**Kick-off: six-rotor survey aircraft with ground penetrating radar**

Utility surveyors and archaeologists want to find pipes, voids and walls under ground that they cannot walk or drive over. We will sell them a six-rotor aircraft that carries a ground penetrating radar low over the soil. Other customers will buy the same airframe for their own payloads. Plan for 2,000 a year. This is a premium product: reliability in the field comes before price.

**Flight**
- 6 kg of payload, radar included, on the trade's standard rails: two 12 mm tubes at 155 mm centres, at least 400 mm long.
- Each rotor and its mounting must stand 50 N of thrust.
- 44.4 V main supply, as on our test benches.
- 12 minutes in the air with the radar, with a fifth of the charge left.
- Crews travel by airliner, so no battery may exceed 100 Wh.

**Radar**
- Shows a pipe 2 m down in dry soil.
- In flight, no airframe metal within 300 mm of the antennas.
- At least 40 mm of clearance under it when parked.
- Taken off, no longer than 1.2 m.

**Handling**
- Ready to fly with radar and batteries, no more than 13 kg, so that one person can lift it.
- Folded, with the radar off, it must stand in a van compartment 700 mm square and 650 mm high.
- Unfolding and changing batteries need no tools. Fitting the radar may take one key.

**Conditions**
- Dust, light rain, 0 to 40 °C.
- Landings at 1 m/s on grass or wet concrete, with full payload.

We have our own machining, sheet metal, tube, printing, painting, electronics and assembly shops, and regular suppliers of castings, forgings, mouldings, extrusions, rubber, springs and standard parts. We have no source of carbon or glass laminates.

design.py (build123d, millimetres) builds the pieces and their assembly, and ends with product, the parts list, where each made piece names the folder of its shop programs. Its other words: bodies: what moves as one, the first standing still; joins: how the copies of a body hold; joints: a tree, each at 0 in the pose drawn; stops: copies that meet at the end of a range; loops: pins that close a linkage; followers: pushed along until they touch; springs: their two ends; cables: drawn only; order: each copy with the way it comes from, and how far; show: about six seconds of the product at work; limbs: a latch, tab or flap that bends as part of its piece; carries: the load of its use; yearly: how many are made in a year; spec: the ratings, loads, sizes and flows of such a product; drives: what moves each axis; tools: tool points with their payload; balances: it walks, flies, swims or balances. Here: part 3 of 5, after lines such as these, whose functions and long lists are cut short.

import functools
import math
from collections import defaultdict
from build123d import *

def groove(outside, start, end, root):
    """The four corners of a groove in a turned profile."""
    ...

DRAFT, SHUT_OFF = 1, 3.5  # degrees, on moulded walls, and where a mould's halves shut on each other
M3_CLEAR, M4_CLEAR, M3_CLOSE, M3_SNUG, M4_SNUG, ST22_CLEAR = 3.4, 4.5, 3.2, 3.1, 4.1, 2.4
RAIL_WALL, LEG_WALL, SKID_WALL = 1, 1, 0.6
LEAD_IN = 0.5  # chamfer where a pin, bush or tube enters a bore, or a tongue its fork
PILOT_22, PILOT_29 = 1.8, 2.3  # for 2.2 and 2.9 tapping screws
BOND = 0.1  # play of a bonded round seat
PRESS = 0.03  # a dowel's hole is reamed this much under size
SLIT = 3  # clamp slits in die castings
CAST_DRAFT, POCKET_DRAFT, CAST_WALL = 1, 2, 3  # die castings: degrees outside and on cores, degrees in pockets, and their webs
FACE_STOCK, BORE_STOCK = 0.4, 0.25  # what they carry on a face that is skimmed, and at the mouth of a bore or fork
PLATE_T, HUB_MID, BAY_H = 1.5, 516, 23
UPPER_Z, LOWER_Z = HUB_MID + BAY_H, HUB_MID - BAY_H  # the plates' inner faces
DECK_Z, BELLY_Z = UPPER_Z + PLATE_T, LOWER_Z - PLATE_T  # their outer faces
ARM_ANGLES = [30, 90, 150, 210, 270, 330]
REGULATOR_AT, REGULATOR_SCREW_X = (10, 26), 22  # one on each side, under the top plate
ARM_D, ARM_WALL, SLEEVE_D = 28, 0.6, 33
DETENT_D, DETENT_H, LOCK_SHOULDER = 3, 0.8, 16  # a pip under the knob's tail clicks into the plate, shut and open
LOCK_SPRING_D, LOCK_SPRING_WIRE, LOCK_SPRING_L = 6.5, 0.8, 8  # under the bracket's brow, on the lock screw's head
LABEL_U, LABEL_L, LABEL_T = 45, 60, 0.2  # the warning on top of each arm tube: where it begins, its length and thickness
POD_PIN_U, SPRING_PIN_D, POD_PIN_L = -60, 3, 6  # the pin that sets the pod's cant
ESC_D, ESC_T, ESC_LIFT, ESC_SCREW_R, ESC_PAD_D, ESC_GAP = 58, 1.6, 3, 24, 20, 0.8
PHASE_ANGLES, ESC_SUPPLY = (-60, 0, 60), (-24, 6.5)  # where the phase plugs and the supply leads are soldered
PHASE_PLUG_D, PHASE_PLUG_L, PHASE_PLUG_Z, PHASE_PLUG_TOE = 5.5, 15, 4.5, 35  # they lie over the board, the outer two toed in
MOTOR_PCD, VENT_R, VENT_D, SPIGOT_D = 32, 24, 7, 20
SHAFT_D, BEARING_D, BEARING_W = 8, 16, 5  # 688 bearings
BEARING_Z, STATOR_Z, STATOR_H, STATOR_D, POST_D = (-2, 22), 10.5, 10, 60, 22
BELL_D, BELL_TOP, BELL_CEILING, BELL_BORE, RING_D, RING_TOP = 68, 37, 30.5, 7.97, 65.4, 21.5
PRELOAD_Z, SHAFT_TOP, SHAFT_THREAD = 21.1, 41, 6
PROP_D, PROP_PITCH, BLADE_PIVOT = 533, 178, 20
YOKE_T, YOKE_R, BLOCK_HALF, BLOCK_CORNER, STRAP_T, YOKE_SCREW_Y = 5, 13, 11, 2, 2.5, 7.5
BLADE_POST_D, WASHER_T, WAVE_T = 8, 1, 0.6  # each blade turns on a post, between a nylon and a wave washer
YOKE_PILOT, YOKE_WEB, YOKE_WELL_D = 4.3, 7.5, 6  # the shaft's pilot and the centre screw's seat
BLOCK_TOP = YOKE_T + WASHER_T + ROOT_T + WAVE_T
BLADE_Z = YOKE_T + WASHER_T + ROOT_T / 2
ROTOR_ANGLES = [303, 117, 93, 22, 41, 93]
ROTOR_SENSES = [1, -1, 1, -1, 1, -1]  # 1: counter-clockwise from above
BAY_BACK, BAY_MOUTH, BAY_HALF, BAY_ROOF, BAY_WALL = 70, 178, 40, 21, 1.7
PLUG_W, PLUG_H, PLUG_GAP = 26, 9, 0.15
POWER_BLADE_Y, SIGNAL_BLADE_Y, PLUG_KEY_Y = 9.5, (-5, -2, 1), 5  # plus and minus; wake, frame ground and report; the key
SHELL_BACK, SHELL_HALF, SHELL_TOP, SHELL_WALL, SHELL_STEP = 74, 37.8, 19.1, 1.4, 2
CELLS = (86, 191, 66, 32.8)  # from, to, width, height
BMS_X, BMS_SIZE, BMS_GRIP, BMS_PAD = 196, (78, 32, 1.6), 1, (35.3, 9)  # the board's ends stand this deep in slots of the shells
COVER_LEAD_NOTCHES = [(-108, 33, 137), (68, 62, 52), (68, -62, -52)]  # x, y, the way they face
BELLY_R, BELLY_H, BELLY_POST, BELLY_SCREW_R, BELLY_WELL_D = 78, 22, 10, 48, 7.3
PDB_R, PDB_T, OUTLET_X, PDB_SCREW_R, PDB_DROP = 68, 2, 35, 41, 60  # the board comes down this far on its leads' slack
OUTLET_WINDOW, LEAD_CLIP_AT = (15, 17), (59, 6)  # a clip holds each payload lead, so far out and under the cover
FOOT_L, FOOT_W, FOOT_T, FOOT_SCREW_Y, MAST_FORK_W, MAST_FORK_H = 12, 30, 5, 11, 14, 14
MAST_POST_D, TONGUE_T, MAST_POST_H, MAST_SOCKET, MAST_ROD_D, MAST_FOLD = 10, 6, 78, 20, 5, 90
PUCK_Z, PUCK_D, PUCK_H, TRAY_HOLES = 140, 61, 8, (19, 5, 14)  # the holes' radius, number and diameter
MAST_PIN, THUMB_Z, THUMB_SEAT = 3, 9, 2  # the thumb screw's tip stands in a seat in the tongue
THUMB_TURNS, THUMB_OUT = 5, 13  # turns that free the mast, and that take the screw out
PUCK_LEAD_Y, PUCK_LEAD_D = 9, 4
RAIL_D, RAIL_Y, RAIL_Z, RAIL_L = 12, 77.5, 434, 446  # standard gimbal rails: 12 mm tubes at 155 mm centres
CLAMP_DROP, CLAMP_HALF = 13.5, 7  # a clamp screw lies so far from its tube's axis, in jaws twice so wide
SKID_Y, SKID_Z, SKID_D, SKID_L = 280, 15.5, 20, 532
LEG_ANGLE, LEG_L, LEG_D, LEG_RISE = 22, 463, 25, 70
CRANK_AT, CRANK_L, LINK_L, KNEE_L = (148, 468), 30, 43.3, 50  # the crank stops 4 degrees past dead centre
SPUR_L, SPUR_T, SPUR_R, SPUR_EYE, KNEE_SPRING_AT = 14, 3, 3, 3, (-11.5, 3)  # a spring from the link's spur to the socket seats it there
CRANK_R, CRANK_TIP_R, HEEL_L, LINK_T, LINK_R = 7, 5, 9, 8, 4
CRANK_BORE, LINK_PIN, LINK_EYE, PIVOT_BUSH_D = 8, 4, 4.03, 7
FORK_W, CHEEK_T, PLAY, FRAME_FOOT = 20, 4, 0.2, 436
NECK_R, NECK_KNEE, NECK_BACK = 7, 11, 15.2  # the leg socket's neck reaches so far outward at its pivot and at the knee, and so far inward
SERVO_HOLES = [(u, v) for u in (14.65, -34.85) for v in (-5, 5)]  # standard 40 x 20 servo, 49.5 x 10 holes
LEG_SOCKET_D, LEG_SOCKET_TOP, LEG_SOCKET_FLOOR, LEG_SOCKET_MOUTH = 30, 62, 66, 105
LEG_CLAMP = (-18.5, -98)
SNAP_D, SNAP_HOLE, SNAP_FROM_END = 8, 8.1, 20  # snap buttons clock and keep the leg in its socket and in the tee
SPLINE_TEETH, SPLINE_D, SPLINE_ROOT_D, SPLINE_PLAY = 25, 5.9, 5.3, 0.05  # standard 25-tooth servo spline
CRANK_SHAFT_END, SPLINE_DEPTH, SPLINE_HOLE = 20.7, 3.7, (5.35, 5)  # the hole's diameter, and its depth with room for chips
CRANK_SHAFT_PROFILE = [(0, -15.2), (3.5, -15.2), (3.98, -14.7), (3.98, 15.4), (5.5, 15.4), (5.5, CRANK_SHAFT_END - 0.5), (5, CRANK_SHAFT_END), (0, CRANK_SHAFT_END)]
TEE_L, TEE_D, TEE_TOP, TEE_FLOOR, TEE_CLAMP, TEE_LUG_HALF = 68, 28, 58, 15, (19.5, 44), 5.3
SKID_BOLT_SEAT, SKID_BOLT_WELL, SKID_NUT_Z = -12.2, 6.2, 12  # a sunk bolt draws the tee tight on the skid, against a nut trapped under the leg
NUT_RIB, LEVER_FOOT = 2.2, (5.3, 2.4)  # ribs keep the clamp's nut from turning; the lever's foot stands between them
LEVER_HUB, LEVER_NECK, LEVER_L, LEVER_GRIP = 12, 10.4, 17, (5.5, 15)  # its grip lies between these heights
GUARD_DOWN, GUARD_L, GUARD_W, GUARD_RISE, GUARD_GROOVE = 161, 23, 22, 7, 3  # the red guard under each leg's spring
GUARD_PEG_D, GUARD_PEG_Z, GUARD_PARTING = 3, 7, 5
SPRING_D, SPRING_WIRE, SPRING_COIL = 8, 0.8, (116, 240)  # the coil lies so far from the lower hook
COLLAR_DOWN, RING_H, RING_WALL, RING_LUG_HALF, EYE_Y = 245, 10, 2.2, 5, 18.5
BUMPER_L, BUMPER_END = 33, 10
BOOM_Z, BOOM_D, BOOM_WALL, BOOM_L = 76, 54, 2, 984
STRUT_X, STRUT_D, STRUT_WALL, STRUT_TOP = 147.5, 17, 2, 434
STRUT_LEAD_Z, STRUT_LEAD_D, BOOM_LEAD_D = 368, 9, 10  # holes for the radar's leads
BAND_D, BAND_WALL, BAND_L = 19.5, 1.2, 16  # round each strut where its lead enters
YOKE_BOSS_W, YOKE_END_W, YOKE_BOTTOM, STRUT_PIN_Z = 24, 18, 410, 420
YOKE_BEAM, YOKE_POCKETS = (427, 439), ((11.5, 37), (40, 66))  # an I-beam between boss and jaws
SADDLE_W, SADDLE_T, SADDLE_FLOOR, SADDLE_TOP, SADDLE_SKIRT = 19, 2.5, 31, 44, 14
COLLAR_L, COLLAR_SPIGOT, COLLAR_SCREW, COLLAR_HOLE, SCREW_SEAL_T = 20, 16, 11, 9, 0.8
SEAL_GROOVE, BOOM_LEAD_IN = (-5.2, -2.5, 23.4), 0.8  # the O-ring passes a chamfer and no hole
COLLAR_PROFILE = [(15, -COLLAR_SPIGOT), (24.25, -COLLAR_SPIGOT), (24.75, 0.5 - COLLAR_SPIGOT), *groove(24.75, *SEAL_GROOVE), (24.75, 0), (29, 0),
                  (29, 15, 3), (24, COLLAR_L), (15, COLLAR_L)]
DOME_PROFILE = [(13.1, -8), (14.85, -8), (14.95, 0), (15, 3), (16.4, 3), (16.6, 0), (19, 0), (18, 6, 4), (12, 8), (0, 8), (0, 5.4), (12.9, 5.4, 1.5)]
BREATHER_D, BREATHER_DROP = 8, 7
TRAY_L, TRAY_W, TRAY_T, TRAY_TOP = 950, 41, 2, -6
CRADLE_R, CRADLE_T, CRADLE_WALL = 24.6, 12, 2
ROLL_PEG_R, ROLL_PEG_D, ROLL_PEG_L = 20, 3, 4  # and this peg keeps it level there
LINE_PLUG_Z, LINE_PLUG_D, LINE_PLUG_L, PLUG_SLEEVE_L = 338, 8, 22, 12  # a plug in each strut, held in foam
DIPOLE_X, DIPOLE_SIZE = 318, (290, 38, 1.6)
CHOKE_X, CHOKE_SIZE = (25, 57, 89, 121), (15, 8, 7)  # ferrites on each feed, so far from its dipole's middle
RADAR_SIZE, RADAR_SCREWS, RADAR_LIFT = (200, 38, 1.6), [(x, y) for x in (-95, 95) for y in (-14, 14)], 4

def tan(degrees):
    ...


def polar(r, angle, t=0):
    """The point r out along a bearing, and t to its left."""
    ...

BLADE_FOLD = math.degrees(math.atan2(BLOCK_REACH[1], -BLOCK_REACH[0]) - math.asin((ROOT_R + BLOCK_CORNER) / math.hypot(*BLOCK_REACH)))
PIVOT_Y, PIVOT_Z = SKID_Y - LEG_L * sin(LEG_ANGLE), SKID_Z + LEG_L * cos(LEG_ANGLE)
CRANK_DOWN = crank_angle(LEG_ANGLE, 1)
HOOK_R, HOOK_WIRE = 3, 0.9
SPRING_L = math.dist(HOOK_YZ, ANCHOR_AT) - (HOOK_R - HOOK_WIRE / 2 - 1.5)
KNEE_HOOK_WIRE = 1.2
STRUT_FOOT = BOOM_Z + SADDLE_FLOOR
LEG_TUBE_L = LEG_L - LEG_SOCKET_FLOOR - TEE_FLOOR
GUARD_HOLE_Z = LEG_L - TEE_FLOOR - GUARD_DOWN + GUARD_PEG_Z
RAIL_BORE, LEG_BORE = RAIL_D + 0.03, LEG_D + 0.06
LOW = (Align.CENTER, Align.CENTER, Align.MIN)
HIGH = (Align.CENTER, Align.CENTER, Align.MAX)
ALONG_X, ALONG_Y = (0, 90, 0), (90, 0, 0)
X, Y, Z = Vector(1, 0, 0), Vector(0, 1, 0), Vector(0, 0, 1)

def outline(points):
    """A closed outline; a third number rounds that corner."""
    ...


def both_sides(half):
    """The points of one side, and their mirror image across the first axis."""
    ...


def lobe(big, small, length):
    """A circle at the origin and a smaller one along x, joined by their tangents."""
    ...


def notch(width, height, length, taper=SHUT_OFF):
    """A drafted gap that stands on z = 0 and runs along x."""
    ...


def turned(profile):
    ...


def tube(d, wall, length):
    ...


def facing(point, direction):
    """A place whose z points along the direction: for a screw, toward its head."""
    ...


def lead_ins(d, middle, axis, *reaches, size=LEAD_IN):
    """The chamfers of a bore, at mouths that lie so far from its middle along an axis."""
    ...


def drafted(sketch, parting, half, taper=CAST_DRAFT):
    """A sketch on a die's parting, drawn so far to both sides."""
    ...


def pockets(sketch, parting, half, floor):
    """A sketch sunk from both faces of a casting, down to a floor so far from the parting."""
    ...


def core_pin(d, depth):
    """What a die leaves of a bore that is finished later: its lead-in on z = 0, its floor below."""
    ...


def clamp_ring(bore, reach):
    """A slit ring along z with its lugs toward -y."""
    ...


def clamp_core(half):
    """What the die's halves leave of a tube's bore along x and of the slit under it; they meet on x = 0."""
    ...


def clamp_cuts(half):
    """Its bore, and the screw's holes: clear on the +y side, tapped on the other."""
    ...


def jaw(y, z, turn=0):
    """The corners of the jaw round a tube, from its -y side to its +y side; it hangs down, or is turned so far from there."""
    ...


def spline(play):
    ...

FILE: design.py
def make_crank_shaft():
    """Its socket slides on the servo's 25-tooth 5.9 mm spline."""
    with BuildPart() as shaft:
        add(turned(CRANK_SHAFT_PROFILE))
        with BuildSketch(Plane.XY.offset(CRANK_SHAFT_END)):
            add(outline(spline(2 * SPLINE_PLAY)))
        extrude(amount=-SPLINE_DEPTH, mode=Mode.SUBTRACT)
        with Locations((0, 0, CRANK_SHAFT_END)):
            Cylinder(SPLINE_HOLE[0] / 2, SPLINE_HOLE[1], align=HIGH, mode=Mode.SUBTRACT)
        Cylinder(1.5, 20, rotation=ALONG_Y, mode=Mode.SUBTRACT)
    return shaft.part


# y, z and diameter of the holes across the leg socket's neck
SOCKET_HOLES = [(0, 0, PIVOT_BUSH_D), (0, -KNEE_L, LINK_PIN - PRESS), (*KNEE_SPRING_AT, 3 - PRESS)]


def socket_cores():
    """What the slides leave of the leg's bore and of the pivot's."""
    pivot = Cone(PIVOT_BUSH_D / 2 - 0.8, PIVOT_BUSH_D / 2 - BORE_STOCK, FORK_W + 2, rotation=ALONG_X, mode=Mode.PRIVATE)
    return facing((0, 0, -LEG_SOCKET_MOUTH), -Z) * core_pin(LEG_BORE, LEG_SOCKET_MOUTH - LEG_SOCKET_FLOOR), pivot


def socket_casting():
    """Origin on the leg's pivot, the leg along -z, +y outward. A landing at 1 m/s on a slick floor bends its neck with 105 MPa."""
    radius, top, mouth, slot = LEG_SOCKET_D / 2, -LEG_SOCKET_TOP, -LEG_SOCKET_MOUTH, LINK_T / 2 + PLAY
    with BuildPart() as neck:
        add(drafted(outline([(-FORK_W / 2, 10), (-FORK_W / 2, top - 8), (FORK_W / 2, top - 8), (FORK_W / 2, 10), (slot, 10), (slot, top + 3, slot - 0.5),
                             (-slot, top + 3, slot - 0.5), (-slot, 10)]), Plane.XZ, NECK_BACK + 1))
        with BuildSketch(Plane.YZ):
            add(outline([(NECK_R, NECK_R + 0.25, NECK_R - 0.05), (NECK_R, -28, 20), (NECK_KNEE, -KNEE_L + 2, 20), (NECK_KNEE, top - 7), (-10, top - 7),
                         (-NECK_BACK, top + 4, 6), (-NECK_BACK, NECK_R - 0.55, 3.4)]))
        extrude(amount=FORK_W, both=True, mode=Mode.INTERSECT)
        Cylinder(NECK_R - 0.3, 2 * slot + 2, rotation=ALONG_X)  # the knee spring lies behind this boss
    with BuildPart() as socket:
        add(turned([(0, mouth), (radius, mouth), (radius, top - 3, 3), (radius - 4, top + 0.5), (0, top + 1)]))
        add(neck.part)
        with BuildSketch(Plane.YZ):
            add(outline([(-8, mouth), (-23, mouth), (-23, mouth + 14, 3), (-8, mouth + 25)]))
        rib = extrude(amount=FORK_W, both=True, mode=Mode.PRIVATE)
        with BuildSketch(Plane.XY.offset(mouth)):
            flank = [(CLAMP_HALF + (y - LEG_CLAMP[0]) * tan(CAST_DRAFT), y) for y in (-8, -24)]
            add(outline(flank + [(-x, y) for x, y in reversed(flank)]))
        add(rib & extrude(amount=30, mode=Mode.PRIVATE))
        with BuildSketch(Plane.XZ.offset(radius - 5)):
            with Locations((0, mouth)):
                SlotOverall(56, SLIT, rotation=90)
        extrude(amount=15, taper=-CAST_DRAFT, mode=Mode.SUBTRACT)
        add(socket_cores(), mode=Mode.SUBTRACT)
    return socket.part


def make_leg_socket():
    with BuildPart() as socket:
        add(socket_casting())
        with Locations((0, 0, -LEG_SOCKET_FLOOR)):
            Cylinder(LEG_BORE / 2, 50, align=HIGH, mode=Mode.SUBTRACT)
        with Locations(facing((0, 0, -LEG_SOCKET_FLOOR - SNAP_FROM_END), Y)):
            Cylinder(SNAP_HOLE / 2, LEG_D, align=LOW, mode=Mode.SUBTRACT)
        for y, z, d in SOCKET_HOLES:
            with Locations((0, y, z)):
                Cylinder(d / 2, FORK_W, rotation=ALONG_X, mode=Mode.SUBTRACT)
            add(lead_ins(d, (0, y, z), X, -FORK_W / 2, FORK_W / 2), mode=Mode.SUBTRACT)
        with Locations((0, *LEG_CLAMP)):
            Cylinder(1.5, 20, rotation=ALONG_X, mode=Mode.SUBTRACT)
            Cylinder(M3_CLEAR / 2, 10, rotation=ALONG_X, align=LOW, mode=Mode.SUBTRACT)
    return socket.part


def make_leg_tube():
    """Its lower hole goes right through, so that the tee fits either way round."""
    with BuildPart() as leg:
        add(tube(LEG_D, LEG_WALL, LEG_TUBE_L))
        with Locations(*[facing((0, 0, SNAP_FROM_END), s * Y) for s in (-1, 1)], facing((0, 0, LEG_TUBE_L - SNAP_FROM_END), Y)):
            Cylinder(SNAP_HOLE / 2, LEG_D, align=LOW, mode=Mode.SUBTRACT)
        with Locations(facing((0, 0, GUARD_HOLE_Z), Y)):
            Cylinder((GUARD_PEG_D + BOND) / 2, LEG_D, align=LOW, mode=Mode.SUBTRACT)
    return leg.part


def make_spring_guard():
    """A pointed fender on the outside of the leg, with a groove where the spring's shank would strike the tube. Origin on the leg's axis, +y outward."""
    seat, half, axis = (LEG_D + BOND) / 2, GUARD_W / 2, 7
    crest = seat + GUARD_RISE
    with BuildPart() as guard:
        with BuildSketch(Plane.XZ.offset(-GUARD_PARTING)):
            add(outline([(-half, 0, 1.5), (half, 0, 1.5), (0.75 * half, 0.55 * GUARD_L, 20), (0, GUARD_L + 3, 3), (-0.75 * half, 0.55 * GUARD_L, 20)]))
        extrude(amount=-crest, taper=0.6)
        with Locations((0, axis)):
            add(turned([(0, -1), (crest - axis, -1), (crest - axis - 0.6, 0.4 * GUARD_L, 30), (seat + 1.6 - axis, GUARD_L + 1), (0, GUARD_L + 1)]), mode=Mode.INTERSECT)
        with BuildSketch():
            with Locations((0, seat + 2.6 + GUARD_GROOVE / 2)):
                add(lobe(GUARD_GROOVE / 2, GUARD_GROOVE / 2 + 1, 6), rotation=90)
        extrude(amount=GUARD_L, mode=Mode.SUBTRACT)
        Cylinder(seat, 3 * GUARD_L, mode=Mode.SUBTRACT)
        with Locations(facing((0, seat - 2, GUARD_PEG_Z), Y)):
            Cylinder(GUARD_PEG_D / 2, 3, align=LOW)
    return guard.part


def make_skid():
    with BuildPart() as skid:
        add(tube(SKID_D, SKID_WALL, SKID_L))
        with Locations((0, 0, SKID_L / 2)):
            Cylinder(M3_SNUG / 2, 2 * SKID_D, rotation=ALONG_X, mode=Mode.SUBTRACT)  # for the tee's bolt
    return skid.part


def make_spring_collar(drilled=True):
    with BuildPart() as collar:
        add(clamp_ring(LEG_D, 22))
        with BuildSketch():
            add(outline([(-4.5, LEG_D / 2 + 1), (4.5, LEG_D / 2 + 1), (4.5, EYE_Y + 4.5, 3), (-4.5, EYE_Y + 4.5, 3)]))
            with Locations((0, EYE_Y)):
                Circle(2, mode=Mode.SUBTRACT)
        extrude(amount=1.5, both=True)
        if drilled:
            with Locations((0, -EYE_Y, 0)):
                Cylinder(M3_CLEAR / 2, 20, rotation=ALONG_X, mode=Mode.SUBTRACT)
    return collar.part


def tee_bores():
    """The skid's seat and the leg's as moulded, each drafted toward its mouth."""
    bond, grip, end = (SKID_D + BOND) / 2, LEG_BORE / 2, TEE_L / 2
    skid = turned(both_sides([(bond, end - 17), (bond + 0.2, end - LEAD_IN), (bond + 0.2 + LEAD_IN, end), (0, end)]))
    with BuildPart() as leg:
        add(turned([(0, 0), (9, 0), (9.3, TEE_FLOOR), (grip - 0.45, TEE_FLOOR), (grip - 0.05, TEE_TOP), (0, TEE_TOP)]))
        with BuildSketch():
            Rectangle(LEG_D, 9.8)  # a bridge over the skid holds the nut
        extrude(amount=TEE_FLOOR, taper=DRAFT, mode=Mode.SUBTRACT)
        with BuildSketch(Plane.XY.offset(SKID_NUT_Z)):
            RegularPolygon(2.8, 6, major_radius=False)
        extrude(amount=TEE_FLOOR - SKID_NUT_Z)
    return Rot(*ALONG_X) * skid, leg.part


def make_skid_tee(drilled=True):
    """Origin on the skid's axis, the leg along +z, the clamp's lugs toward +y."""
    radius, bores = TEE_D / 2, tee_bores()
    slit = Plane((0, 25, TEE_TOP - 14), x_dir=(0, 0, 1), z_dir=(0, -1, 0)) * notch(2.4, 15, 32, 2)
    with BuildPart() as tee:
        with BuildSketch():
            half = [(TEE_L / 2, 0), (TEE_L / 2, radius + 1), (TEE_L / 2 - 4, radius + 1), (TEE_L / 2 - 5, radius)]
            add(outline(half + [(-x, r) for x, r in reversed(half)]))
        revolve(axis=Axis.X)
        add(turned([(0, 0), (12, 0), (LEG_SOCKET_D / 2, 14, 20), (LEG_SOCKET_D / 2, TEE_TOP), (0, TEE_TOP)]))
        with BuildSketch(Plane.XZ.offset(-10)):
            with Locations((0, TEE_CLAMP[1])):
                RectangleRounded(2 * (TEE_LUG_HALF + NUT_RIB), 11, 0.8)
                with GridLocations(2 * (TEE_LUG_HALF + NUT_RIB), 0, 2, 1):
                    Rectangle(2 * NUT_RIB, 5.5, mode=Mode.SUBTRACT)
        extrude(amount=14, dir=(0, 1, 0), taper=0.6)
        add([*bores, slit], mode=Mode.SUBTRACT)
        if drilled:
            with Locations((0, 0, TEE_FLOOR)):
                Cylinder(LEG_BORE / 2, TEE_TOP, align=LOW, mode=Mode.SUBTRACT)
            add(lead_ins(LEG_BORE, (0, 0, 0), Z, TEE_TOP), mode=Mode.SUBTRACT)
            with Locations(facing((0, 0, TEE_FLOOR + SNAP_FROM_END), -Y)):
                Cylinder(SNAP_HOLE / 2, LEG_D, align=LOW, mode=Mode.SUBTRACT)
            with Locations((0, *TEE_CLAMP)):
                Cylinder(M3_CLEAR / 2, 20, rotation=ALONG_X, mode=Mode.SUBTRACT)
            with Locations((0, 0, SKID_BOLT_SEAT)):
                Cylinder(M3_SNUG / 2, TEE_D, align=LOW, mode=Mode.SUBTRACT)
                Cylinder(SKID_BOLT_WELL / 2, TEE_D, align=HIGH, mode=Mode.SUBTRACT)
    return tee.part


def lever_pocket():
    """Cores the lever's grip from the side that faces the tee."""
    with BuildPart() as pocket:
        with BuildSketch(Plane.XY.offset(LEVER_GRIP[0])):
            with Locations(((LEVER_HUB / 2 + LEVER_L - 2.2) / 2, 0)):
                SlotOverall(LEVER_L - 2.2 - LEVER_HUB / 2, 5)
        extrude(amount=LEVER_GRIP[1] - LEVER_GRIP[0] - 2.5, taper=DRAFT)
    return pocket.part


def make_clamp_lever():
    """A knob with one thick wing, which turns the tee's clamp bolt; z = 0 on the lug."""
    (foot, step), (low, high), hub = (LEVER_FOOT[0] / 2, LEVER_FOOT[1]), LEVER_GRIP, LEVER_HUB / 2
    with BuildPart() as lever:
        with BuildSketch(Plane.XY.offset(low)):
            add(lobe(hub, 4.5, LEVER_L - 4.5))
        extrude(amount=high - low, taper=DRAFT)
        fillet(lever.edges().group_by(Axis.Z)[-1], 1.8)
        add(turned([(0, 0), (foot, 0), (foot + 0.04, step), (hub - 0.3, step, 0.8), (hub - 0.2, low), (0, low)]))
        add(lever_pocket(), mode=Mode.SUBTRACT)
        with BuildSketch(Plane.XY.offset(LEVER_NECK)):
            RegularPolygon(2.71, 6, major_radius=False)
        extrude(amount=high - LEVER_NECK, taper=-0.6, mode=Mode.SUBTRACT)
        Cone(1.55, 1.7, LEVER_NECK, align=LOW, mode=Mode.SUBTRACT)
    return lever.part


def make_skid_bumper():
    """z = 0 on the skid's end."""
    back, bore = BUMPER_END - BUMPER_L, SKID_D / 2 - 0.25
    return turned([(bore, back), (SKID_Z, back, 2), (SKID_Z, -13), (SKID_Z - 0.6, -12.4), (SKID_Z, -11.8), (SKID_Z, -3), (SKID_Z - 0.6, -2.4),
                   (SKID_Z - 0.3, -1.8), (SKID_Z - 0.6, BUMPER_END, 10), (0, BUMPER_END), (0, 5), (7.5, 5, 4), (8.5, 0), (bore, 0)])


# ---------------------------------------------------------------- radar boom
def yoke_socket():
    return facing((0, 0, YOKE_BOTTOM), -Z) * core_pin(STRUT_D + BOND, STRUT_TOP - YOKE_BOTTOM)


# The yoke's clamps, with their screws' heads outward.
YOKE_CLAMPS = [Rot(0, 0, a) * Pos(0, RAIL_Y, RAIL_Z) for a in (0, 180)]


def yoke_casting():
    """Grips both rails and holds a strut in its middle, by one screw through it."""
    (under, top), boss, half = YOKE_BEAM, YOKE_BOSS_W / 2, YOKE_END_W / 2
    side = [(RAIL_Y - 16, top, 10), (RAIL_Y - 6, RAIL_Z + 10, 8), (RAIL_Y + 10, RAIL_Z + 10, 8), *jaw(RAIL_Y, RAIL_Z)[:1:-1], (RAIL_Y - CLAMP_HALF, under, 3.2)]
    with BuildSketch() as hollows:
        for start, end in YOKE_POCKETS:
            with Locations(*[(s * (start + end) / 2, (under + top) / 2) for s in (-1, 1)]):
                RectangleRounded(end - start, top - under - 4.6, 1.5)
    with BuildPart() as middle:
        with Locations((0, 0, YOKE_BOTTOM)):
            add(turned([(0, 0), (boss + 0.6, 0), (boss + 0.6, top - YOKE_BOTTOM - 0.3, 1.5), (0, top - YOKE_BOTTOM + 0.5)]))
        Box(YOKE_BOSS_W, 2 * YOKE_BOSS_W, 2 * top, mode=Mode.INTERSECT)  # flats for the screw
    with BuildPart() as yoke:
        add([drafted(outline(side + [(-y, *rest) for y, *rest in reversed(side)]), Plane.YZ, half), middle.part])
        add(pockets(hollows.sketch, Plane.YZ, half, CAST_WALL / 2), mode=Mode.SUBTRACT)
        add([yoke_socket(), *[place * clamp_core(half) for place in YOKE_CLAMPS]], mode=Mode.SUBTRACT)
    return yoke.part


def make_strut_yoke():
    with BuildPart() as yoke:
        add(yoke_casting())
        add([place * clamp_cuts(YOKE_END_W / 2) for place in YOKE_CLAMPS], mode=Mode.SUBTRACT)
        with Locations((0, 0, STRUT_TOP)):
            Cylinder((STRUT_D + BOND) / 2, 40, align=HIGH, mode=Mode.SUBTRACT)
        with Locations((0, 0, STRUT_PIN_Z)):
            Cylinder(2, YOKE_BOSS_W, rotation=ALONG_X, mode=Mode.SUBTRACT)
            Cylinder(M4_SNUG / 2, YOKE_BOSS_W / 2, rotation=ALONG_X, align=LOW, mode=Mode.SUBTRACT)
    return yoke.part


def make_strut():
    with BuildPart() as strut:
        add(tube(STRUT_D, STRUT_WALL, STRUT_TOP - STRUT_FOOT))
        with Locations((0, 0, STRUT_PIN_Z - STRUT_FOOT)):
            Cylinder(M4_SNUG / 2, 2 * STRUT_D, rotation=ALONG_X, mode=Mode.SUBTRACT)
        with Locations((0, 0, STRUT_LEAD_Z - STRUT_FOOT)):
            Cylinder(STRUT_LEAD_D / 2, STRUT_D, rotation=ALONG_X, align=HIGH, mode=Mode.SUBTRACT)  # the red lead enters here
    return strut.part


def make_strut_band():
    """Strengthens the strut round the lead's hole, which is its origin."""
    with BuildPart() as band:
        with Locations((0, 0, -BAND_L / 2)):
            add(tube(BAND_D, BAND_WALL, BAND_L))
        Cylinder(STRUT_LEAD_D / 2, BAND_D, rotation=ALONG_X, align=HIGH, mode=Mode.SUBTRACT)
    return band.part


def saddle_socket():
    seat = (STRUT_D + BOND) / 2
    return turned([(0, 26), (4.9, 26), (5, SADDLE_FLOOR), (seat, SADDLE_FLOOR), (seat, SADDLE_TOP - LEAD_IN), (seat + LEAD_IN, SADDLE_TOP), (0, SADDLE_TOP)])


def make_saddle(drilled=True):
    """Origin on the boom's axis: a horseshoe band under the strut's socket."""
    inner, half = (BOOM_D + BOND) / 2, SADDLE_W / 2
    with BuildPart() as saddle:
        with BuildSketch():
            add(outline([(-half, 0), (half, 0), (half, inner + SADDLE_T - 0.2), (0, inner + SADDLE_T), (-half, inner + SADDLE_T - 0.2)]))
        revolve(axis=Axis.X)
        with BuildSketch(Plane.XZ):
            add(outline([(-half - 0.5, 40), (-half - 0.5, -SADDLE_SKIRT, 8), (0, -SADDLE_SKIRT - 0.5), (half + 0.5, -SADDLE_SKIRT, 8), (half + 0.5, 40)]))
        extrude(amount=BOOM_D, both=True, mode=Mode.INTERSECT)
        add(turned([(0, 20), (STRUT_D / 2 + 5, 20), (STRUT_D / 2 + 5, 27), (STRUT_D / 2 + 2.5, 32, 8), (STRUT_D / 2 + 2.5, SADDLE_TOP - 4),
                    (STRUT_D / 2 + 1.5, SADDLE_TOP), (0, SADDLE_TOP)]))
        with BuildSketch():
            add(outline([(-15, 0), (15, 0), (15, inner + 0.25), (0, inner), (-15, inner + 0.25)]))
        revolve(axis=Axis.X, mode=Mode.SUBTRACT)
        add(saddle_socket(), mode=Mode.SUBTRACT)
        if drilled:
            Cylinder(M3_SNUG / 2, 2 * BOOM_D, rotation=ALONG_Y, mode=Mode.SUBTRACT)
    return saddle.part


def make_boom_tube():
    with BuildPart() as boom:
        with BuildSketch(Plane.YZ):
            Circle(BOOM_D / 2)
            Circle(BOOM_D / 2 - BOOM_WALL, mode=Mode.SUBTRACT)
        extrude(amount=BOOM_L / 2, both=True)
        with Locations((-STRUT_X, 0), (STRUT_X, 0)):
            Cylinder(M3_SNUG / 2, 2 * BOOM_D, rotation=ALONG_Y, mode=Mode.SUBTRACT)
            Cylinder(BOOM_LEAD_D / 2, BOOM_D, align=LOW, mode=Mode.SUBTRACT)  # for the leads
        with PolarLocations(BOOM_L / 2 - COLLAR_SCREW, 2):
            Cylinder(ST22_CLEAR / 2, BOOM_D, rotation=ALONG_Y, align=HIGH, mode=Mode.SUBTRACT)  # for the end collars' screws
        add(lead_ins(BOOM_D - 2 * BOOM_WALL, (0, 0, 0), X, -BOOM_L / 2, BOOM_L / 2, size=BOOM_LEAD_IN), mode=Mode.SUBTRACT)
    return boom.part


def make_end_collar():
    with BuildPart() as collar:
        add(turned(COLLAR_PROFILE))
        with Locations(Plane((BOOM_D / 2, 0, -COLLAR_SCREW), z_dir=(1, 0, 0))):
            Hole(PILOT_22 / 2, COLLAR_HOLE)
        with Locations(facing((-ROLL_PEG_R, 0, -COLLAR_SPIGOT), -Z)):
            Hole((ROLL_PEG_D + 0.2) / 2, ROLL_PEG_L + 1)
    return collar.part


def make_tail_dome():
    return turned(DOME_PROFILE)


def make_nose_dome():
    with BuildPart() as dome:
        add(turned(DOME_PROFILE))
        with Locations((BREATHER_DROP, 0)):
            Hole((BREATHER_D + BOND) / 2)
    return dome.part


def make_tray():
    with BuildPart() as tray:
        with BuildSketch():
            RectangleRounded(TRAY_L, TRAY_W, 4)
            with Locations(*RADAR_SCREWS):
                Circle(M3_CLEAR / 2, mode=Mode.SUBTRACT)
        extrude(amount=-TRAY_T)
    return tray.part


def make_cradle(drilled=True):
    """Centres the tray in the boom and takes the saddle's screws; z along the boom, y up."""
    back, ledge, lean = Plane.XY.offset(-CRADLE_T / 2), TRAY_TOP - TRAY_T, CRADLE_T * tan(0.6)
    with BuildPart() as cradle:
        Cone(CRADLE_R, CRADLE_R - lean, CRADLE_T)
        with Locations(back.offset(CRADLE_WALL)):
            Cone(CRADLE_R - CRADLE_WALL, CRADLE_R - CRADLE_WALL + lean, CRADLE_T, align=LOW, mode=Mode.SUBTRACT)
        with BuildSketch(back):
            Rectangle(2 * CRADLE_R - 2, 6.2)  # rib for the screws
            with Locations((0, ledge)):
                Rectangle(2 * CRADLE_R - 4.6, CRADLE_WALL, align=(Align.CENTER, Align.MAX))  # ledge for the tray
        extrude(amount=CRADLE_T, taper=0.6)
        with BuildSketch(back):
            with Locations((0, 12)):
                RectangleRounded(28, 60, 6)
        extrude(amount=CRADLE_T, taper=-0.6, mode=Mode.SUBTRACT)
        with Locations((-ROLL_PEG_R, 0, CRADLE_T / 2)):
            Cone(ROLL_PEG_D / 2, ROLL_PEG_D / 4, ROLL_PEG_L, align=LOW)
        with Locations((0, ledge, back.origin.Z)):
            Box(TRAY_W + 0.4, TRAY_T + 0.2, CRADLE_WALL, align=(Align.CENTER, Align.MIN, Align.MIN), mode=Mode.SUBTRACT)
        if drilled:
            Cylinder(PILOT_29 / 2, BOOM_D, rotation=ALONG_X, mode=Mode.SUBTRACT)
    return cradle.part


# ---------------------------------------------------------------- bare circuit boards
def bare_board(shape, thickness, *holes):
    """Each of the holes is a diameter and its places."""
    with BuildPart() as board:
        with BuildSketch():
            add(shape)
            for d, places in holes:
                with Locations(*places):
                    Circle(d / 2, mode=Mode.SUBTRACT)
        extrude(amount=thickness)
    return board.part


LEAD_HOLE = 3  # plated, for a 2.5 mm2 lead
ESC_HOLES = [(0, -ESC_SCREW_R), (0, ESC_SCREW_R)]
PDB_HOLES = [polar(BELLY_SCREW_R, a) for a in ARM_ANGLES]  # shared with the cover
PDB_SCREWS = [polar(PDB_SCREW_R, a) for a in (120, 300)]  # the board's own


def make_speed_controller_board():
    leads = both_sides([ESC_SUPPLY]) + [polar(VENT_R, a) for a in PHASE_ANGLES]
    return bare_board(Circle(ESC_D / 2), ESC_T, (2.7, ESC_HOLES), (LEAD_HOLE, leads))


def make_distribution_board():
    return bare_board(RegularPolygon(PDB_R, 6, rotation=30), PDB_T, (3.2, PDB_HOLES + PDB_SCREWS))


def make_battery_board():
    leads = both_sides([BMS_PAD, (-BMS_PAD[0], BMS_PAD[1])])
    return bare_board(Rectangle(*BMS_SIZE[:2]), BMS_SIZE[2], (LEAD_HOLE, leads))


def make_radar_board():
    return bare_board(Rectangle(*RADAR_SIZE[:2]), RADAR_SIZE[2], (3.2, RADAR_SCREWS))


def make_dipole_board():
    return bare_board(Rectangle(*DIPOLE_SIZE[:2]), DIPOLE_SIZE[2])


# ---------------------------------------------------------------- bought parts
def screw(d, length, head, key):
    """z = 0 under the head; head is its outline from the shank outward and up to the axis."""
    with BuildPart() as part:
        add(turned([(0, -length), (0.38 * d, -length), (d / 2, 0.12 * d - length), (d / 2, 0), *head]))
        with BuildSketch(Plane.XY.offset(head[-1][1])):
            RegularPolygon(key / 2, 6, major_radius=False)
        extrude(amount=-0.55 * head[-1][1], mode=Mode.SUBTRACT)
    return part.part


def cap_screw(length):
    return screw(3, length, [(2.75, 0), (2.75, 2.7), (2.5, 3), (0, 3)], 2.5)


def button_screw(d, length):
    return screw(d, length, [(0.95 * d, 0), (0.95 * d, 0.1 * d), (0.75 * d, 0.38 * d), (0.45 * d, 0.55 * d), (0, 0.55 * d)], 0.62 * d)


def flanged_screw(length):
    return screw(3, length, [(3.45, 0), (3.45, 0.7), (2.5, 0.7), (1.4, 1.65), (0, 1.65)], 2)


def tapping_screw(d, length):
    with BuildPart() as part:
        add(turned([(0, -length), (0.1 * d, -length), (d / 2, 0.8 * d - length), (d / 2, 0), (0.95 * d, 0), (0.95 * d, 0.45 * d), (0.62 * d, 0.83 * d), (0, 0.83 * d)]))
        with BuildSketch(Plane.XY.offset(0.83 * d)):
            Rectangle(d, 0.2 * d)
            Rectangle(0.2 * d, d)
        extrude(amount=-0.45 * d, mode=Mode.SUBTRACT)
    return part.part


def ring(bore, outside, height):
    return tube(outside, (outside - bore) / 2, height)


def dowel(d, length):
    return turned([(0, 0), (0.4 * d, 0), (d / 2, 0.1 * d), (d / 2, length - 0.1 * d), (0.4 * d, length), (0, length)])


def make_outer_ring():
    """With its shields, which lie below its faces, and its row of balls as a rib."""
    rim = BEARING_D / 2
    return turned([(5.5, 0.3), (6.8, 0.3), (6.8, 0), (rim, 0), (rim, BEARING_W), (6.8, BEARING_W), (6.8, BEARING_W - 0.3), (5.5, BEARING_W - 0.3),
                   *groove(5.5, BEARING_W - 1.74, 1.74, 4.84)])


def make_inner_ring():
    return turned([(SHAFT_D / 2, 0), (5.3, 0), *groove(5.3, 1.7, BEARING_W - 1.7, 4.8), (5.3, BEARING_W), (SHAFT_D / 2, BEARING_W)])


def make_spring_pin(length):
    radius = SPRING_PIN_D / 2
    with BuildPart() as pin:
        add(turned([(0.9, 0), (1.3, 0), (radius, 0.6), (radius, length - 0.6), (1.3, length), (0.9, length)]))
        Box(2, 0.36, length, align=(Align.MIN, Align.CENTER, Align.MIN), mode=Mode.SUBTRACT)
    return pin.part


def grommet(hole, lead):
    """z = 0 on the outside of the wall; squeezed between the hole and the lead."""
    return turned([(lead / 2, -4), (hole / 2 - 0.2, -4), (hole / 2 + 0.4, -3.4), (hole / 2 + 0.4, 0), (hole / 2 + 1, 0), (hole / 2 + 1, 1), (lead / 2, 1)])


def edge_liner(length, width):
    """Lines a slot or a round hole in a plate, whose top is z = 0."""
    with BuildPart() as liner:
        for grow, height in ((3, 0.8), (0.4, -PLATE_T - 0.5)):
            with BuildSketch():
                for size, mode in ((grow, Mode.ADD), (-2, Mode.SUBTRACT)):
                    SlotOverall(length + size, width + size, mode=mode) if length > width else Circle((width + size) / 2, mode=mode)
            extrude(amount=height)
    return liner.part


def make_snap_button():
    """A leaf spring in a tube along x, whose button stands up through the wall."""
    width, thickness, stand = 10, 0.6, 4
    seat = math.sqrt((LEG_D - 2 * LEG_WALL) ** 2 - width ** 2) / 2 - 0.05
    leaf, flat = seat - thickness / 2, SNAP_D / 2 + 2
    with BuildPart() as clip:
        with BuildSketch(Plane.XZ):
            with BuildLine():
                FilletPolyline(*both_sides([(flat, leaf), (-flat, leaf), (-41.7, 2.4)]), radius=1.8)
            trace(line_width=thickness)
        extrude(amount=width / 2, both=True)
        with Locations((0, 0, seat)):
            Cylinder(SNAP_D / 2, LEG_D / 2 + stand - seat, align=LOW)
        fillet(clip.edges().group_by(Axis.Z)[-1], 1.5)
    return clip.part


def hexagon(height):
    """An M3 nut or standoff."""
    with BuildPart() as part:
        with BuildSketch():
            RegularPolygon(2.75, 6, major_radius=False)
            Circle(1.5, mode=Mode.SUBTRACT)
        extrude(amount=height)
    return part.part

def make_clamp_bolt():
    with BuildPart() as bolt:
        with BuildSketch():
            RegularPolygon(2.75, 6, major_radius=False)
        extrude(amount=2)
        Cylinder(1.5, 25, align=HIGH)
    return bolt.part


def make_lock_screw():
    """Shoulder screw, z = 0 at the shoulder's end."""
    with BuildPart() as part:
        add(turned([(0, -7), (1.5, -7), (1.5, 0), (1.99, 0), (1.99, LOCK_SHOULDER), (3.5, LOCK_SHOULDER), (3.5, LOCK_SHOULDER + 3), (0, LOCK_SHOULDER + 3)]))
        with BuildSketch(Plane.XY.offset(LOCK_SHOULDER + 3)):
            RegularPolygon(1, 6, major_radius=False)
        extrude(amount=-1.8, mode=Mode.SUBTRACT)
    return part.part


def make_lock_spring():
    return tube(LOCK_SPRING_D, LOCK_SPRING_WIRE, LOCK_SPRING_L)


def make_thumb_screw():
    """z = 0 at its tip."""
    with BuildPart() as part:
        add(turned([(0, 0), (1.2, 0), (1.5, 0.3), (1.5, 8), (3, 8), (3, 13), (6, 13), (6, 15.5), (0, 15.5)]))
        with Locations((0, 0, 14.25)), PolarLocations(6, 24):
            Box(0.6, 0.6, 2.5, rotation=(0, 0, 45), mode=Mode.SUBTRACT)
    return part.part


def make_shaft_clip():
    with BuildPart() as clip:
        with BuildSketch():
            Circle(6)
            Circle(3, mode=Mode.SUBTRACT)
            Polygon((0, -2.6), (7, -3.6), (7, 3.6), (0, 2.6), align=None, mode=Mode.SUBTRACT)
        extrude(amount=0.7)
    return clip.part


def make_stator():
    with BuildPart() as stator:
        with BuildSketch():
            Circle(17)
            with PolarLocations(23, 24):
                Rectangle(13, 2.2)
            with PolarLocations(STATOR_D / 2 - 0.7, 24):
                Rectangle(1.1, 6)
            Circle((POST_D + 0.04) / 2, mode=Mode.SUBTRACT)
        extrude(amount=STATOR_H)
        with Locations((0, 0, STATOR_H / 2)), PolarLocations(23.2, 24):
            Box(9, 4.6, STATOR_H + 6)  # coils
    return stator.part


def make_magnet_ring():
    with BuildPart() as part:
        with BuildSketch():
            Circle(RING_D / 2 - 0.02)
            Circle(STATOR_D / 2 + 0.3, mode=Mode.SUBTRACT)
            with PolarLocations(STATOR_D / 2 + 0.5, 28):
                Rectangle(2.4, 1.2, mode=Mode.SUBTRACT)  # gaps between the magnets
        extrude(amount=-STATOR_H - 2)
    return part.part


def module(length, width, height):
    """An electronics case with a lid seam and a socket in each end."""
    with BuildPart() as case:
        with BuildSketch():
            RectangleRounded(length, width, 3)
        extrude(amount=height)
        chamfer(case.edges().group_by(Axis.Z)[-1], 1.2)
        with BuildSketch(Plane.XY.offset(0.7 * height)):
            Rectangle(length + 1, width + 1)
            RectangleRounded(length - 0.6, width - 0.6, 2.7, mode=Mode.SUBTRACT)
        extrude(amount=0.4, mode=Mode.SUBTRACT)
        with Locations(*[(s * length / 2, 0, 0.4 * height) for s in (-1, 1)]):
            Box(1, width - 8, 5, mode=Mode.SUBTRACT)
    return case.part


def make_regulator():
    with BuildPart() as case:
        add(module(51, 34, 13))
        with PolarLocations(REGULATOR_SCREW_X, 2):
            Cylinder(1.5, 6, align=LOW, mode=Mode.SUBTRACT)
    return case.part


def make_line_plug():
    """A round pair, mated, along z."""
    radius, half = LINE_PLUG_D / 2, LINE_PLUG_L / 2
    return turned([(0, -half), (2.5, -half), (radius, 3 - half), (radius, half - 3), (2.5, half), (0, half)])


def make_phase_plug():
    """An angled socket with the lead's sleeved bullet in it, along x; z = 0 on the board."""
    with BuildPart() as plug:
        Cylinder((LEAD_HOLE - BOND) / 2, ESC_T + 0.5, align=HIGH)
        Cylinder(2.2, PHASE_PLUG_Z, align=LOW)
        with Locations((-PHASE_PLUG_D / 2, 0, PHASE_PLUG_Z)):
            Cylinder(PHASE_PLUG_D / 2, PHASE_PLUG_L + PHASE_PLUG_D / 2, rotation=ALONG_X, align=LOW)
    return plug.part


def make_feed_choke():
    with BuildPart() as choke:
        Box(*CHOKE_SIZE, align=LOW)
        chamfer(choke.edges().filter_by(Axis.X).group_by(Axis.Z)[-1], 2)
        with Locations((0, 0, CHOKE_SIZE[2] / 2)):
            Cylinder(1.15, CHOKE_SIZE[0], rotation=ALONG_X, mode=Mode.SUBTRACT)
    return choke.part


def make_arm_label():
    """A printed film over the upper third of the arm tube, x along the arm."""
    with BuildPart() as label:
        add(tube(ARM_D + 2 * LABEL_T, LABEL_T, LABEL_L), rotation=ALONG_X)
        split(bisect_by=Plane.XY.offset(ARM_D / 4))
    return label.part


def make_lead_clip():
    """The lead runs along x and snaps in from above."""
    height = LEAD_CLIP_AT[1]
    with BuildPart() as clip:
        with BuildSketch(Plane.YZ):
            Rectangle(3, height, align=(Align.CENTER, Align.MIN))
            with Locations((0, height)):
                Circle(2.8)
                Circle(1.5, mode=Mode.SUBTRACT)
                Rectangle(2.2, 3, align=(Align.CENTER, Align.MIN), mode=Mode.SUBTRACT)
        extrude(amount=2, both=True)
        Box(10, 14, 1.5, align=LOW)
    return clip.part


def make_status_lamp():
    with BuildPart() as lamp:
        with BuildSketch():
            RectangleRounded(30, 48, 3)
        extrude(amount=11, taper=20)
        with Locations((0, 0, 11)):
            Box(14, 14, 1, align=LOW)
    return lamp.part


def make_puck():
    return turned([(0, 0), (PUCK_D / 2, 0), (PUCK_D / 2, PUCK_H - 2, 1.5), (PUCK_D / 2 - 2.5, PUCK_H - 1.5), (PUCK_D / 2 - 3, PUCK_H, 1), (0, PUCK_H)])


def make_antenna():
    """Hangs from z = 0 on its tapped end."""
    with BuildPart() as antenna:
        with BuildSketch():
            RectangleRounded(16, 7, 2.5)
        extrude(amount=-72)
        Hole(1.5, 8)
    return antenna.part


def make_cells():
    start, end, width, height = CELLS
    with BuildPart() as cells:
        with Locations(((start + end) / 2, 0)):
            Box(end - start - 2, width - 2, height)
            with Locations(*[(0, 0, (k - 2.5) * (height + 0.4) / 6) for k in range(6)]):
                Box(end - start, width, (height + 0.4) / 6 - 0.4)
    return cells.part


def plug_blades(play):
    """Two power blades, three signal blades and the key, seen from the end."""
    with BuildSketch() as sketch:
        for places, width, height in (((-POWER_BLADE_Y, POWER_BLADE_Y), 1.2, 6), (SIGNAL_BLADE_Y, 0.6, 3), ((PLUG_KEY_Y,), 1.6, 4)):
            with Locations(*[(y, 0) for y in places]):
                Rectangle(width, height + play)
    return sketch.sketch


def make_bay_plug():
    """Shut in the bay's back wall, its blades toward the battery."""
    with BuildPart() as plug:
        with Locations((BAY_BACK - 2.5, 0)):
            Box(11, PLUG_W, PLUG_H)
        with Locations((BAY_BACK - 0.65, 0), (BAY_BACK + 2.5, 0)):
            Box(1.2, PLUG_W + 4, PLUG_H + 4)
        extrude(Plane.YZ.offset(BAY_BACK + 3) * plug_blades(0), amount=8)
    return plug.part


def make_battery_socket():
    with BuildPart() as socket:
        with Locations((SHELL_BACK + 4.5, 0)):
            Box(10.4, PLUG_W, PLUG_H)
        with Locations((SHELL_BACK - 0.4, 0), (SHELL_BACK + 2.2, 0)):
            Box(0.7, PLUG_W + 4, PLUG_H + 4)
        extrude(Plane.YZ.offset(BAY_BACK + 3) * plug_blades(0.4), amount=8.5, mode=Mode.SUBTRACT)
    return socket.part


def make_servo_case():
    """z = 0 under the ears, the output on the z axis."""
    with BuildPart() as case:
        with BuildSketch(Plane.XY.offset(-26.7)):
            with Locations((-10.1, 0)):
                RectangleRounded(40.4, 20, 1)
        extrude(amount=36.7)
        with BuildSketch():
            with Locations((-10.1, 0)):
                RectangleRounded(54.5, 20, 1.6)
            with Locations(*SERVO_HOLES):
                Circle(1.7, mode=Mode.SUBTRACT)
        extrude(amount=2.5)
        with Locations(*[(-10.1, s * 10, -6 - 2.4 * k) for s in (-1, 1) for k in range(6)]):
            Box(34, 1.2, 1.2, mode=Mode.SUBTRACT)  # cooling fins
        with Locations((0, 0, 10)):
            Cylinder(6.5, 1.6, align=LOW)
            Cylinder(3, 3.2, mode=Mode.SUBTRACT)
    return case.part


def make_servo_output():
    with BuildPart() as output:
        with BuildSketch(Plane.XY.offset(15.4)):
            add(outline(spline(0)))
        extrude(amount=-3.8)
        with Locations((0, 0, 11.6)):
            Cylinder(SPLINE_D / 2, 3.2, align=HIGH)
    return output.part


def make_leg_spring():
    """Wound from one wire, with each hook on a long shank. The coil is stretched by 79 with the leg down and by 5 with it up."""
    (low, high), wire = SPRING_COIL, SPRING_WIRE / 2
    with BuildPart() as spring:
        with Locations((0, 0, low)):
            add(tube(SPRING_D, SPRING_WIRE, high - low))
        with Locations((0, 0, low + SPRING_WIRE), (0, 0, high - SPRING_WIRE)):
            Box(SPRING_D - SPRING_WIRE, SPRING_WIRE + 0.1, SPRING_WIRE)  # the end turns come in to the shanks
        for start, end in ((HOOK_R, low + SPRING_WIRE), (high - SPRING_WIRE, SPRING_L - HOOK_R)):
            with Locations((0, 0, start)):
                Cylinder(wire, end - start, align=LOW)
        with Locations((0, 0, 0), (0, 0, SPRING_L)):
            Torus(HOOK_R, HOOK_WIRE / 2, rotation=ALONG_X)  # open hooks, drawn as closed eyes
    return spring.part


def knee_spring_eyes():
    """The middles of its eyes, on the socket's pin and in the link's spur, in the leg socket's axes."""
    tip = Pos(0, *CRANK_AT) * Rot(CRANK_DOWN, 0, 0) * Pos(0, 0, -CRANK_L)
    knee, pin = Vector(0, 0, -KNEE_L), Vector(0, *KNEE_SPRING_AT)
    link = ((Pos(0, PIVOT_Y, PIVOT_Z) * Rot(LEG_ANGLE, 0, 0)).inverse() * tip).position - knee
    spur = knee + X.cross(link).normalized() * SPUR_L
    along, inside = (spur - pin).normalized(), HOOK_R - KNEE_HOOK_WIRE / 2
    return pin + along * (inside - 1.5), spur - along * (math.sqrt(inside ** 2 - SPUR_T ** 2 / 4) + SPUR_EYE / 2)


def make_knee_spring():
    """Pulls with 31 N when the leg is down, which is 0.21 N m on the crank, and with 49 N in mid-stroke: 570 MPa in the coil, 1060 in the hooks."""
    start, end = knee_spring_eyes()
    length = (end - start).length
    with BuildPart() as spring:
        with Locations((0, 0, HOOK_R / 2)):
            add(tube(2 * HOOK_R + KNEE_HOOK_WIRE + 0.2, KNEE_HOOK_WIRE, length - HOOK_R))
        Torus(HOOK_R, KNEE_HOOK_WIRE / 2, rotation=ALONG_X)
        with Locations((0, 0, length)):
            Torus(HOOK_R, KNEE_HOOK_WIRE / 2, rotation=ALONG_Y)  # open hooks, drawn as closed eyes
    return spring.part


def make_breather():
    """Its membrane lets the sealed boom follow the air's pressure, and keeps water out."""
    return turned([(2.5, -5), (BREATHER_D / 2, -5), (BREATHER_D / 2, 0), (5, 0), (5, 1.2), (3.5, 1.2), (3.5, 2.5, 1), (0, 2.5), (0, 0), (2.5, 0)])


def make_o_ring():
    """Its 2 mm cord is squeezed by a fifth between the groove and the boom."""
    with BuildPart() as seal:
        Torus((SEAL_GROOVE[2] + BOOM_D / 2 - BOOM_WALL) / 2, 1)
    return seal.part


# ---------------------------------------------------------------- where each copy stands, and how it gets there
PLACES, BODIES, WAYS = defaultdict(list), defaultdict(list, hub=[]), {}
JOINS, JOINTS, STOPS, LOOPS, DRIVES, SPRINGS, LIMBS, FOLLOWERS, CABLES = [], [], [], [], [], [], [], [], []
FOLD_STOPS = defaultdict(list)  # by an arm's bearing: what meets when it is folded
FLIP = Rot(180, 0, 0)


def spot(frame, *point):
    return [round(v, 3) for v in (frame * Pos(*point)).position]


def way(frame, direction):
    return [round(v, 6) for v in (frame * Pos(Vector(direction).normalized())).position - frame.position]


def fit(piece, place, body="hub", comes=Z):
    """Places one more copy and gives its name; comes is the side it comes from, in its own axes."""
    PLACES[piece].append(place)
    name = f"{piece}-{len(PLACES[piece])}"
    BODIES[body].append(name)
    WAYS[name] = way(place, comes)
    return name


def put(copies, travel=30):
    copies = [copies] if isinstance(copies, str) else copies
    return {"put": copies, "from": WAYS[copies[0]], "travel": travel}


def group(name, steps, comes, travel):
    """Built aside, then put in as one."""
    return [{"group": name, "steps": steps}, {"put": ["@" + name], "from": list(comes), "travel": travel}]


def join(kind, *pairs):
    JOINS.extend([a, b, kind] for a, b in pairs)


def joint(kind, name, on, moves, frame, axis, **more):
    JOINTS.append({"name": name, "type": kind, "on": on, "moves": moves, "at": spot(frame, 0, 0, 0), "axis": way(frame, axis), **more})


def hinge(*where, **more):
    joint("hinge", *where, **more)


def spring_between(copy, start, end, length):
    """start and end are the bodies at its two ends."""
    place = PLACES[copy.rsplit("-", 1)[0]][-1]
    SPRINGS.append({"copy": copy, "from": [start, spot(place, 0, 0, 0)], "to": [end, spot(place, 0, 0, length)]})


def stop(joint, at, *between):
    STOPS.append({"joint": joint, "at": at, "between": list(between)})


def cable(d, colour, *points):
    """Each point is a body, a frame, and a place and a direction in that frame."""
    CABLES.append({"d": d, "finish": f"{colour} rubber", "through": [[body, spot(frame, *at), way(frame, to)] for body, frame, at, to in points]})


WORLD = Pos()
PDB_TOP = BELLY_Z - BELLY_POST
TOP_PLATE = fit("Top plate", Pos(0, 0, UPPER_Z))
LOWER_PLATE = fit("Lower plate", Pos(0, 0, BELLY_Z), comes=-Z)


def fit_mast(n, x, y, heading):
    frame, body = Pos(x, y, DECK_Z + FOOT_T + MAST_POST_D / 2) * Rot(0, 0, heading), f"mast {n}"
    side = 1 if y >= 0 else -1  # the thumb screw faces away from the cover
    foot = fit("Mast foot", frame * Rot(0, 0, 90 - 90 * side))
    post = fit("Mast post", frame, body)
    pin = fit("Mast pin", frame * facing((0, -side * MAST_FORK_W / 2, 0), side * Y))
    thumb_frame, thumb_body = frame * facing((0, side * (TONGUE_T / 2 - THUMB_SEAT), THUMB_Z), side * Y), f"mast screw {n}"
    thumb = fit("Mast thumb screw", thumb_frame, thumb_body)
    rod = fit("Mast rod", frame * Pos(0, 0, MAST_POST_H - MAST_SOCKET), body)
    tray = fit("Puck tray", frame * Pos(0, 0, PUCK_Z) * Rot(0, 0, 90), body)
    puck = fit("Puck", frame * Pos(0, 0, PUCK_Z), body)
    screws = [fit("Deck screw", Pos(x, y + s * FOOT_SCREW_Y, UPPER_Z) * FLIP) for s in (-1, 1)]
    join("glue", (rod, post), (tray, rod), (puck, tray))  # the puck sits on an adhesive pad
    join("press", (pin, foot))
    joint("screw", thumb_body, "hub", thumb_body, thumb_frame, Z, pitch=0.5, range=[0, 360 * THUMB_OUT], comes_out=True)
    stop(thumb_body, 0, thumb, post)
    hinge(f"mast fold {n}", "hub", body, frame, Y, range=[0, MAST_FOLD], holds_by=[thumb, post], after={thumb_body: 360 * THUMB_TURNS})
    stop(f"mast fold {n}", 0, post, foot)
    stop(f"mast fold {n}", MAST_FOLD, post, foot)
    gap = COVER_LEAD_NOTCHES[n - 1]
    inward = (*polar(-1, gap[2]), 0)
    if y:
        inside = [("hub", WORLD, (56, side * 30, DECK_Z + 4), (-0.3, -side, 0)), ("hub", WORLD, (46, side * 16, DECK_Z + 8), (-1, -0.5 * side, 0))]
    else:
        inside = [("hub", WORLD, (-88, 28, DECK_Z + 3), (0.7, 0.7, 0)), ("hub", WORLD, (-55, 42, DECK_Z + 3), X), ("hub", WORLD, (-18, 16, DECK_Z + 8), (1, -0.4, 0))]
    cable(2.4, "black", (body, frame, (-PUCK_LEAD_Y, 0, PUCK_Z), -Z), (body, frame, (-4.2, 0, PUCK_Z - 32), -Z),
          (body, frame, (-6.6, 0, MAST_POST_H + 2), -Z), (body, frame, (-7.5, 0, 38), -Z),
          ("hub", frame, (7, 26 * (side if y else -1), 11), (-0.5, side if y else -1, -0.4)),  # slack for the fold
          ("hub", WORLD, (*(g + d for g, d in zip(gap, polar(16, gap[2]))), DECK_Z + 8), (*polar(-1, gap[2]), -1)),
          ("hub", WORLD, (*gap[:2], DECK_Z + 2.5), inward), *inside)
    return [put(foot), put(screws), put(post), put(pin, 20), put(thumb), put(rod), put(tray), put(puck)]


def fit_motor(n, frame, arm, rotor):
    """No press goes through the balls: the upper bearing goes on the shaft first, and a sleeve backs the lower inner ring."""
    base = fit("Motor base", frame, arm)
    bell = fit("Motor bell", frame * Rot(0, 0, ROTOR_ANGLES[n - 1]), rotor)
    shaft = fit("Motor shaft", frame, rotor, -Z)
    washer = fit("Preload washer", frame * Pos(0, 0, PRELOAD_Z), arm)
    lower, upper = ([fit("Bearing outer ring", frame * Pos(0, 0, z), arm, -Z), fit("Bearing inner ring", frame * Pos(0, 0, z), rotor, -Z)] for z in BEARING_Z)
    stator = fit("Stator", frame * Pos(0, 0, STATOR_Z), arm)
    magnets = fit("Magnet ring", frame * Pos(0, 0, RING_TOP), rotor, -Z)
    clip = fit("Shaft clip", frame * Pos(0, 0, BEARING_Z[0] - 0.75), rotor, -X)
    join("glue", (stator, base), (magnets, bell))
    join("press", (shaft, lower[1]), (shaft, upper[1]))  # k5 fits on the ground shaft, drawn at the nominal size
    join("press", (lower[0], base), (shaft, bell))
    hinge(f"rotor {n}", arm, rotor, frame, Z * ROTOR_SENSES[n - 1])
    DRIVES.append({"joint": f"rotor {n}", "by": [stator, magnets], "rated": 0.7, "peak": 1.3, "speed": 5300 * 6})
    return [put(base), put(washer), put(lower), put(stator),
            *group(f"bell {n}", [put(bell), put(magnets), put(shaft, 50), put(upper, 40)], WAYS[bell], 50), put(clip, 15)]


def fit_propeller(n, frame, rotor):
    """Gives the steps, and the settings that lay both blades back along the arm."""
    sense = ROTOR_SENSES[n - 1]
    yoke = fit("Propeller yoke", frame, rotor)
    centre_screw = fit("Shaft screw", frame * Pos(0, 0, YOKE_WEB), rotor)  # clamps yoke and bell on the shaft's collar
    strap = fit("Propeller strap", frame * Pos(0, 0, BLOCK_TOP), rotor)
    under, over, blades, pivots = [], [], [], []
    for side, turn in (("a", 0), ("b", 180)):
        pivot = frame * Rot(0, 0, turn) * Pos(BLADE_PIVOT, 0, 0)
        blades.append(fit("Blade CCW" if sense > 0 else "Blade CW", pivot * Pos(0, 0, BLADE_Z), f"blade {n}{side}"))
        under.append(fit("Blade washer", pivot * Pos(0, 0, YOKE_T), rotor))
        over.append(fit("Blade wave washer", pivot * Pos(0, 0, BLOCK_TOP - WAVE_T), rotor))
        pivots.append(fit("Blade screw", pivot * Pos(0, 0, BLOCK_TOP + STRAP_T), rotor))
        limit = round(BLADE_FOLD, 1)
        hinge(f"blade fold {n}{side}", rotor, f"blade {n}{side}", pivot * Pos(0, 0, BLADE_Z), Z, range=[-limit, limit], holds_by=[over[-1], blades[-1]])
        stop(f"blade fold {n}{side}", limit, blades[-1], yoke)
        stop(f"blade fold {n}{side}", -limit, blades[-1], yoke)
    screws = [fit("Yoke screw", frame * Pos(0, s * YOKE_SCREW_Y, BLOCK_TOP + STRAP_T), rotor) for s in (-1, 1)]
    stowed = {f"rotor {n}": sense * (90 - ROTOR_ANGLES[n - 1]) % 360, f"blade fold {n}a": 90, f"blade fold {n}b": -90}
    return [put(yoke), put(centre_screw), put(under), put(blades), put(over), put(strap), put(pivots), put(screws)], stowed
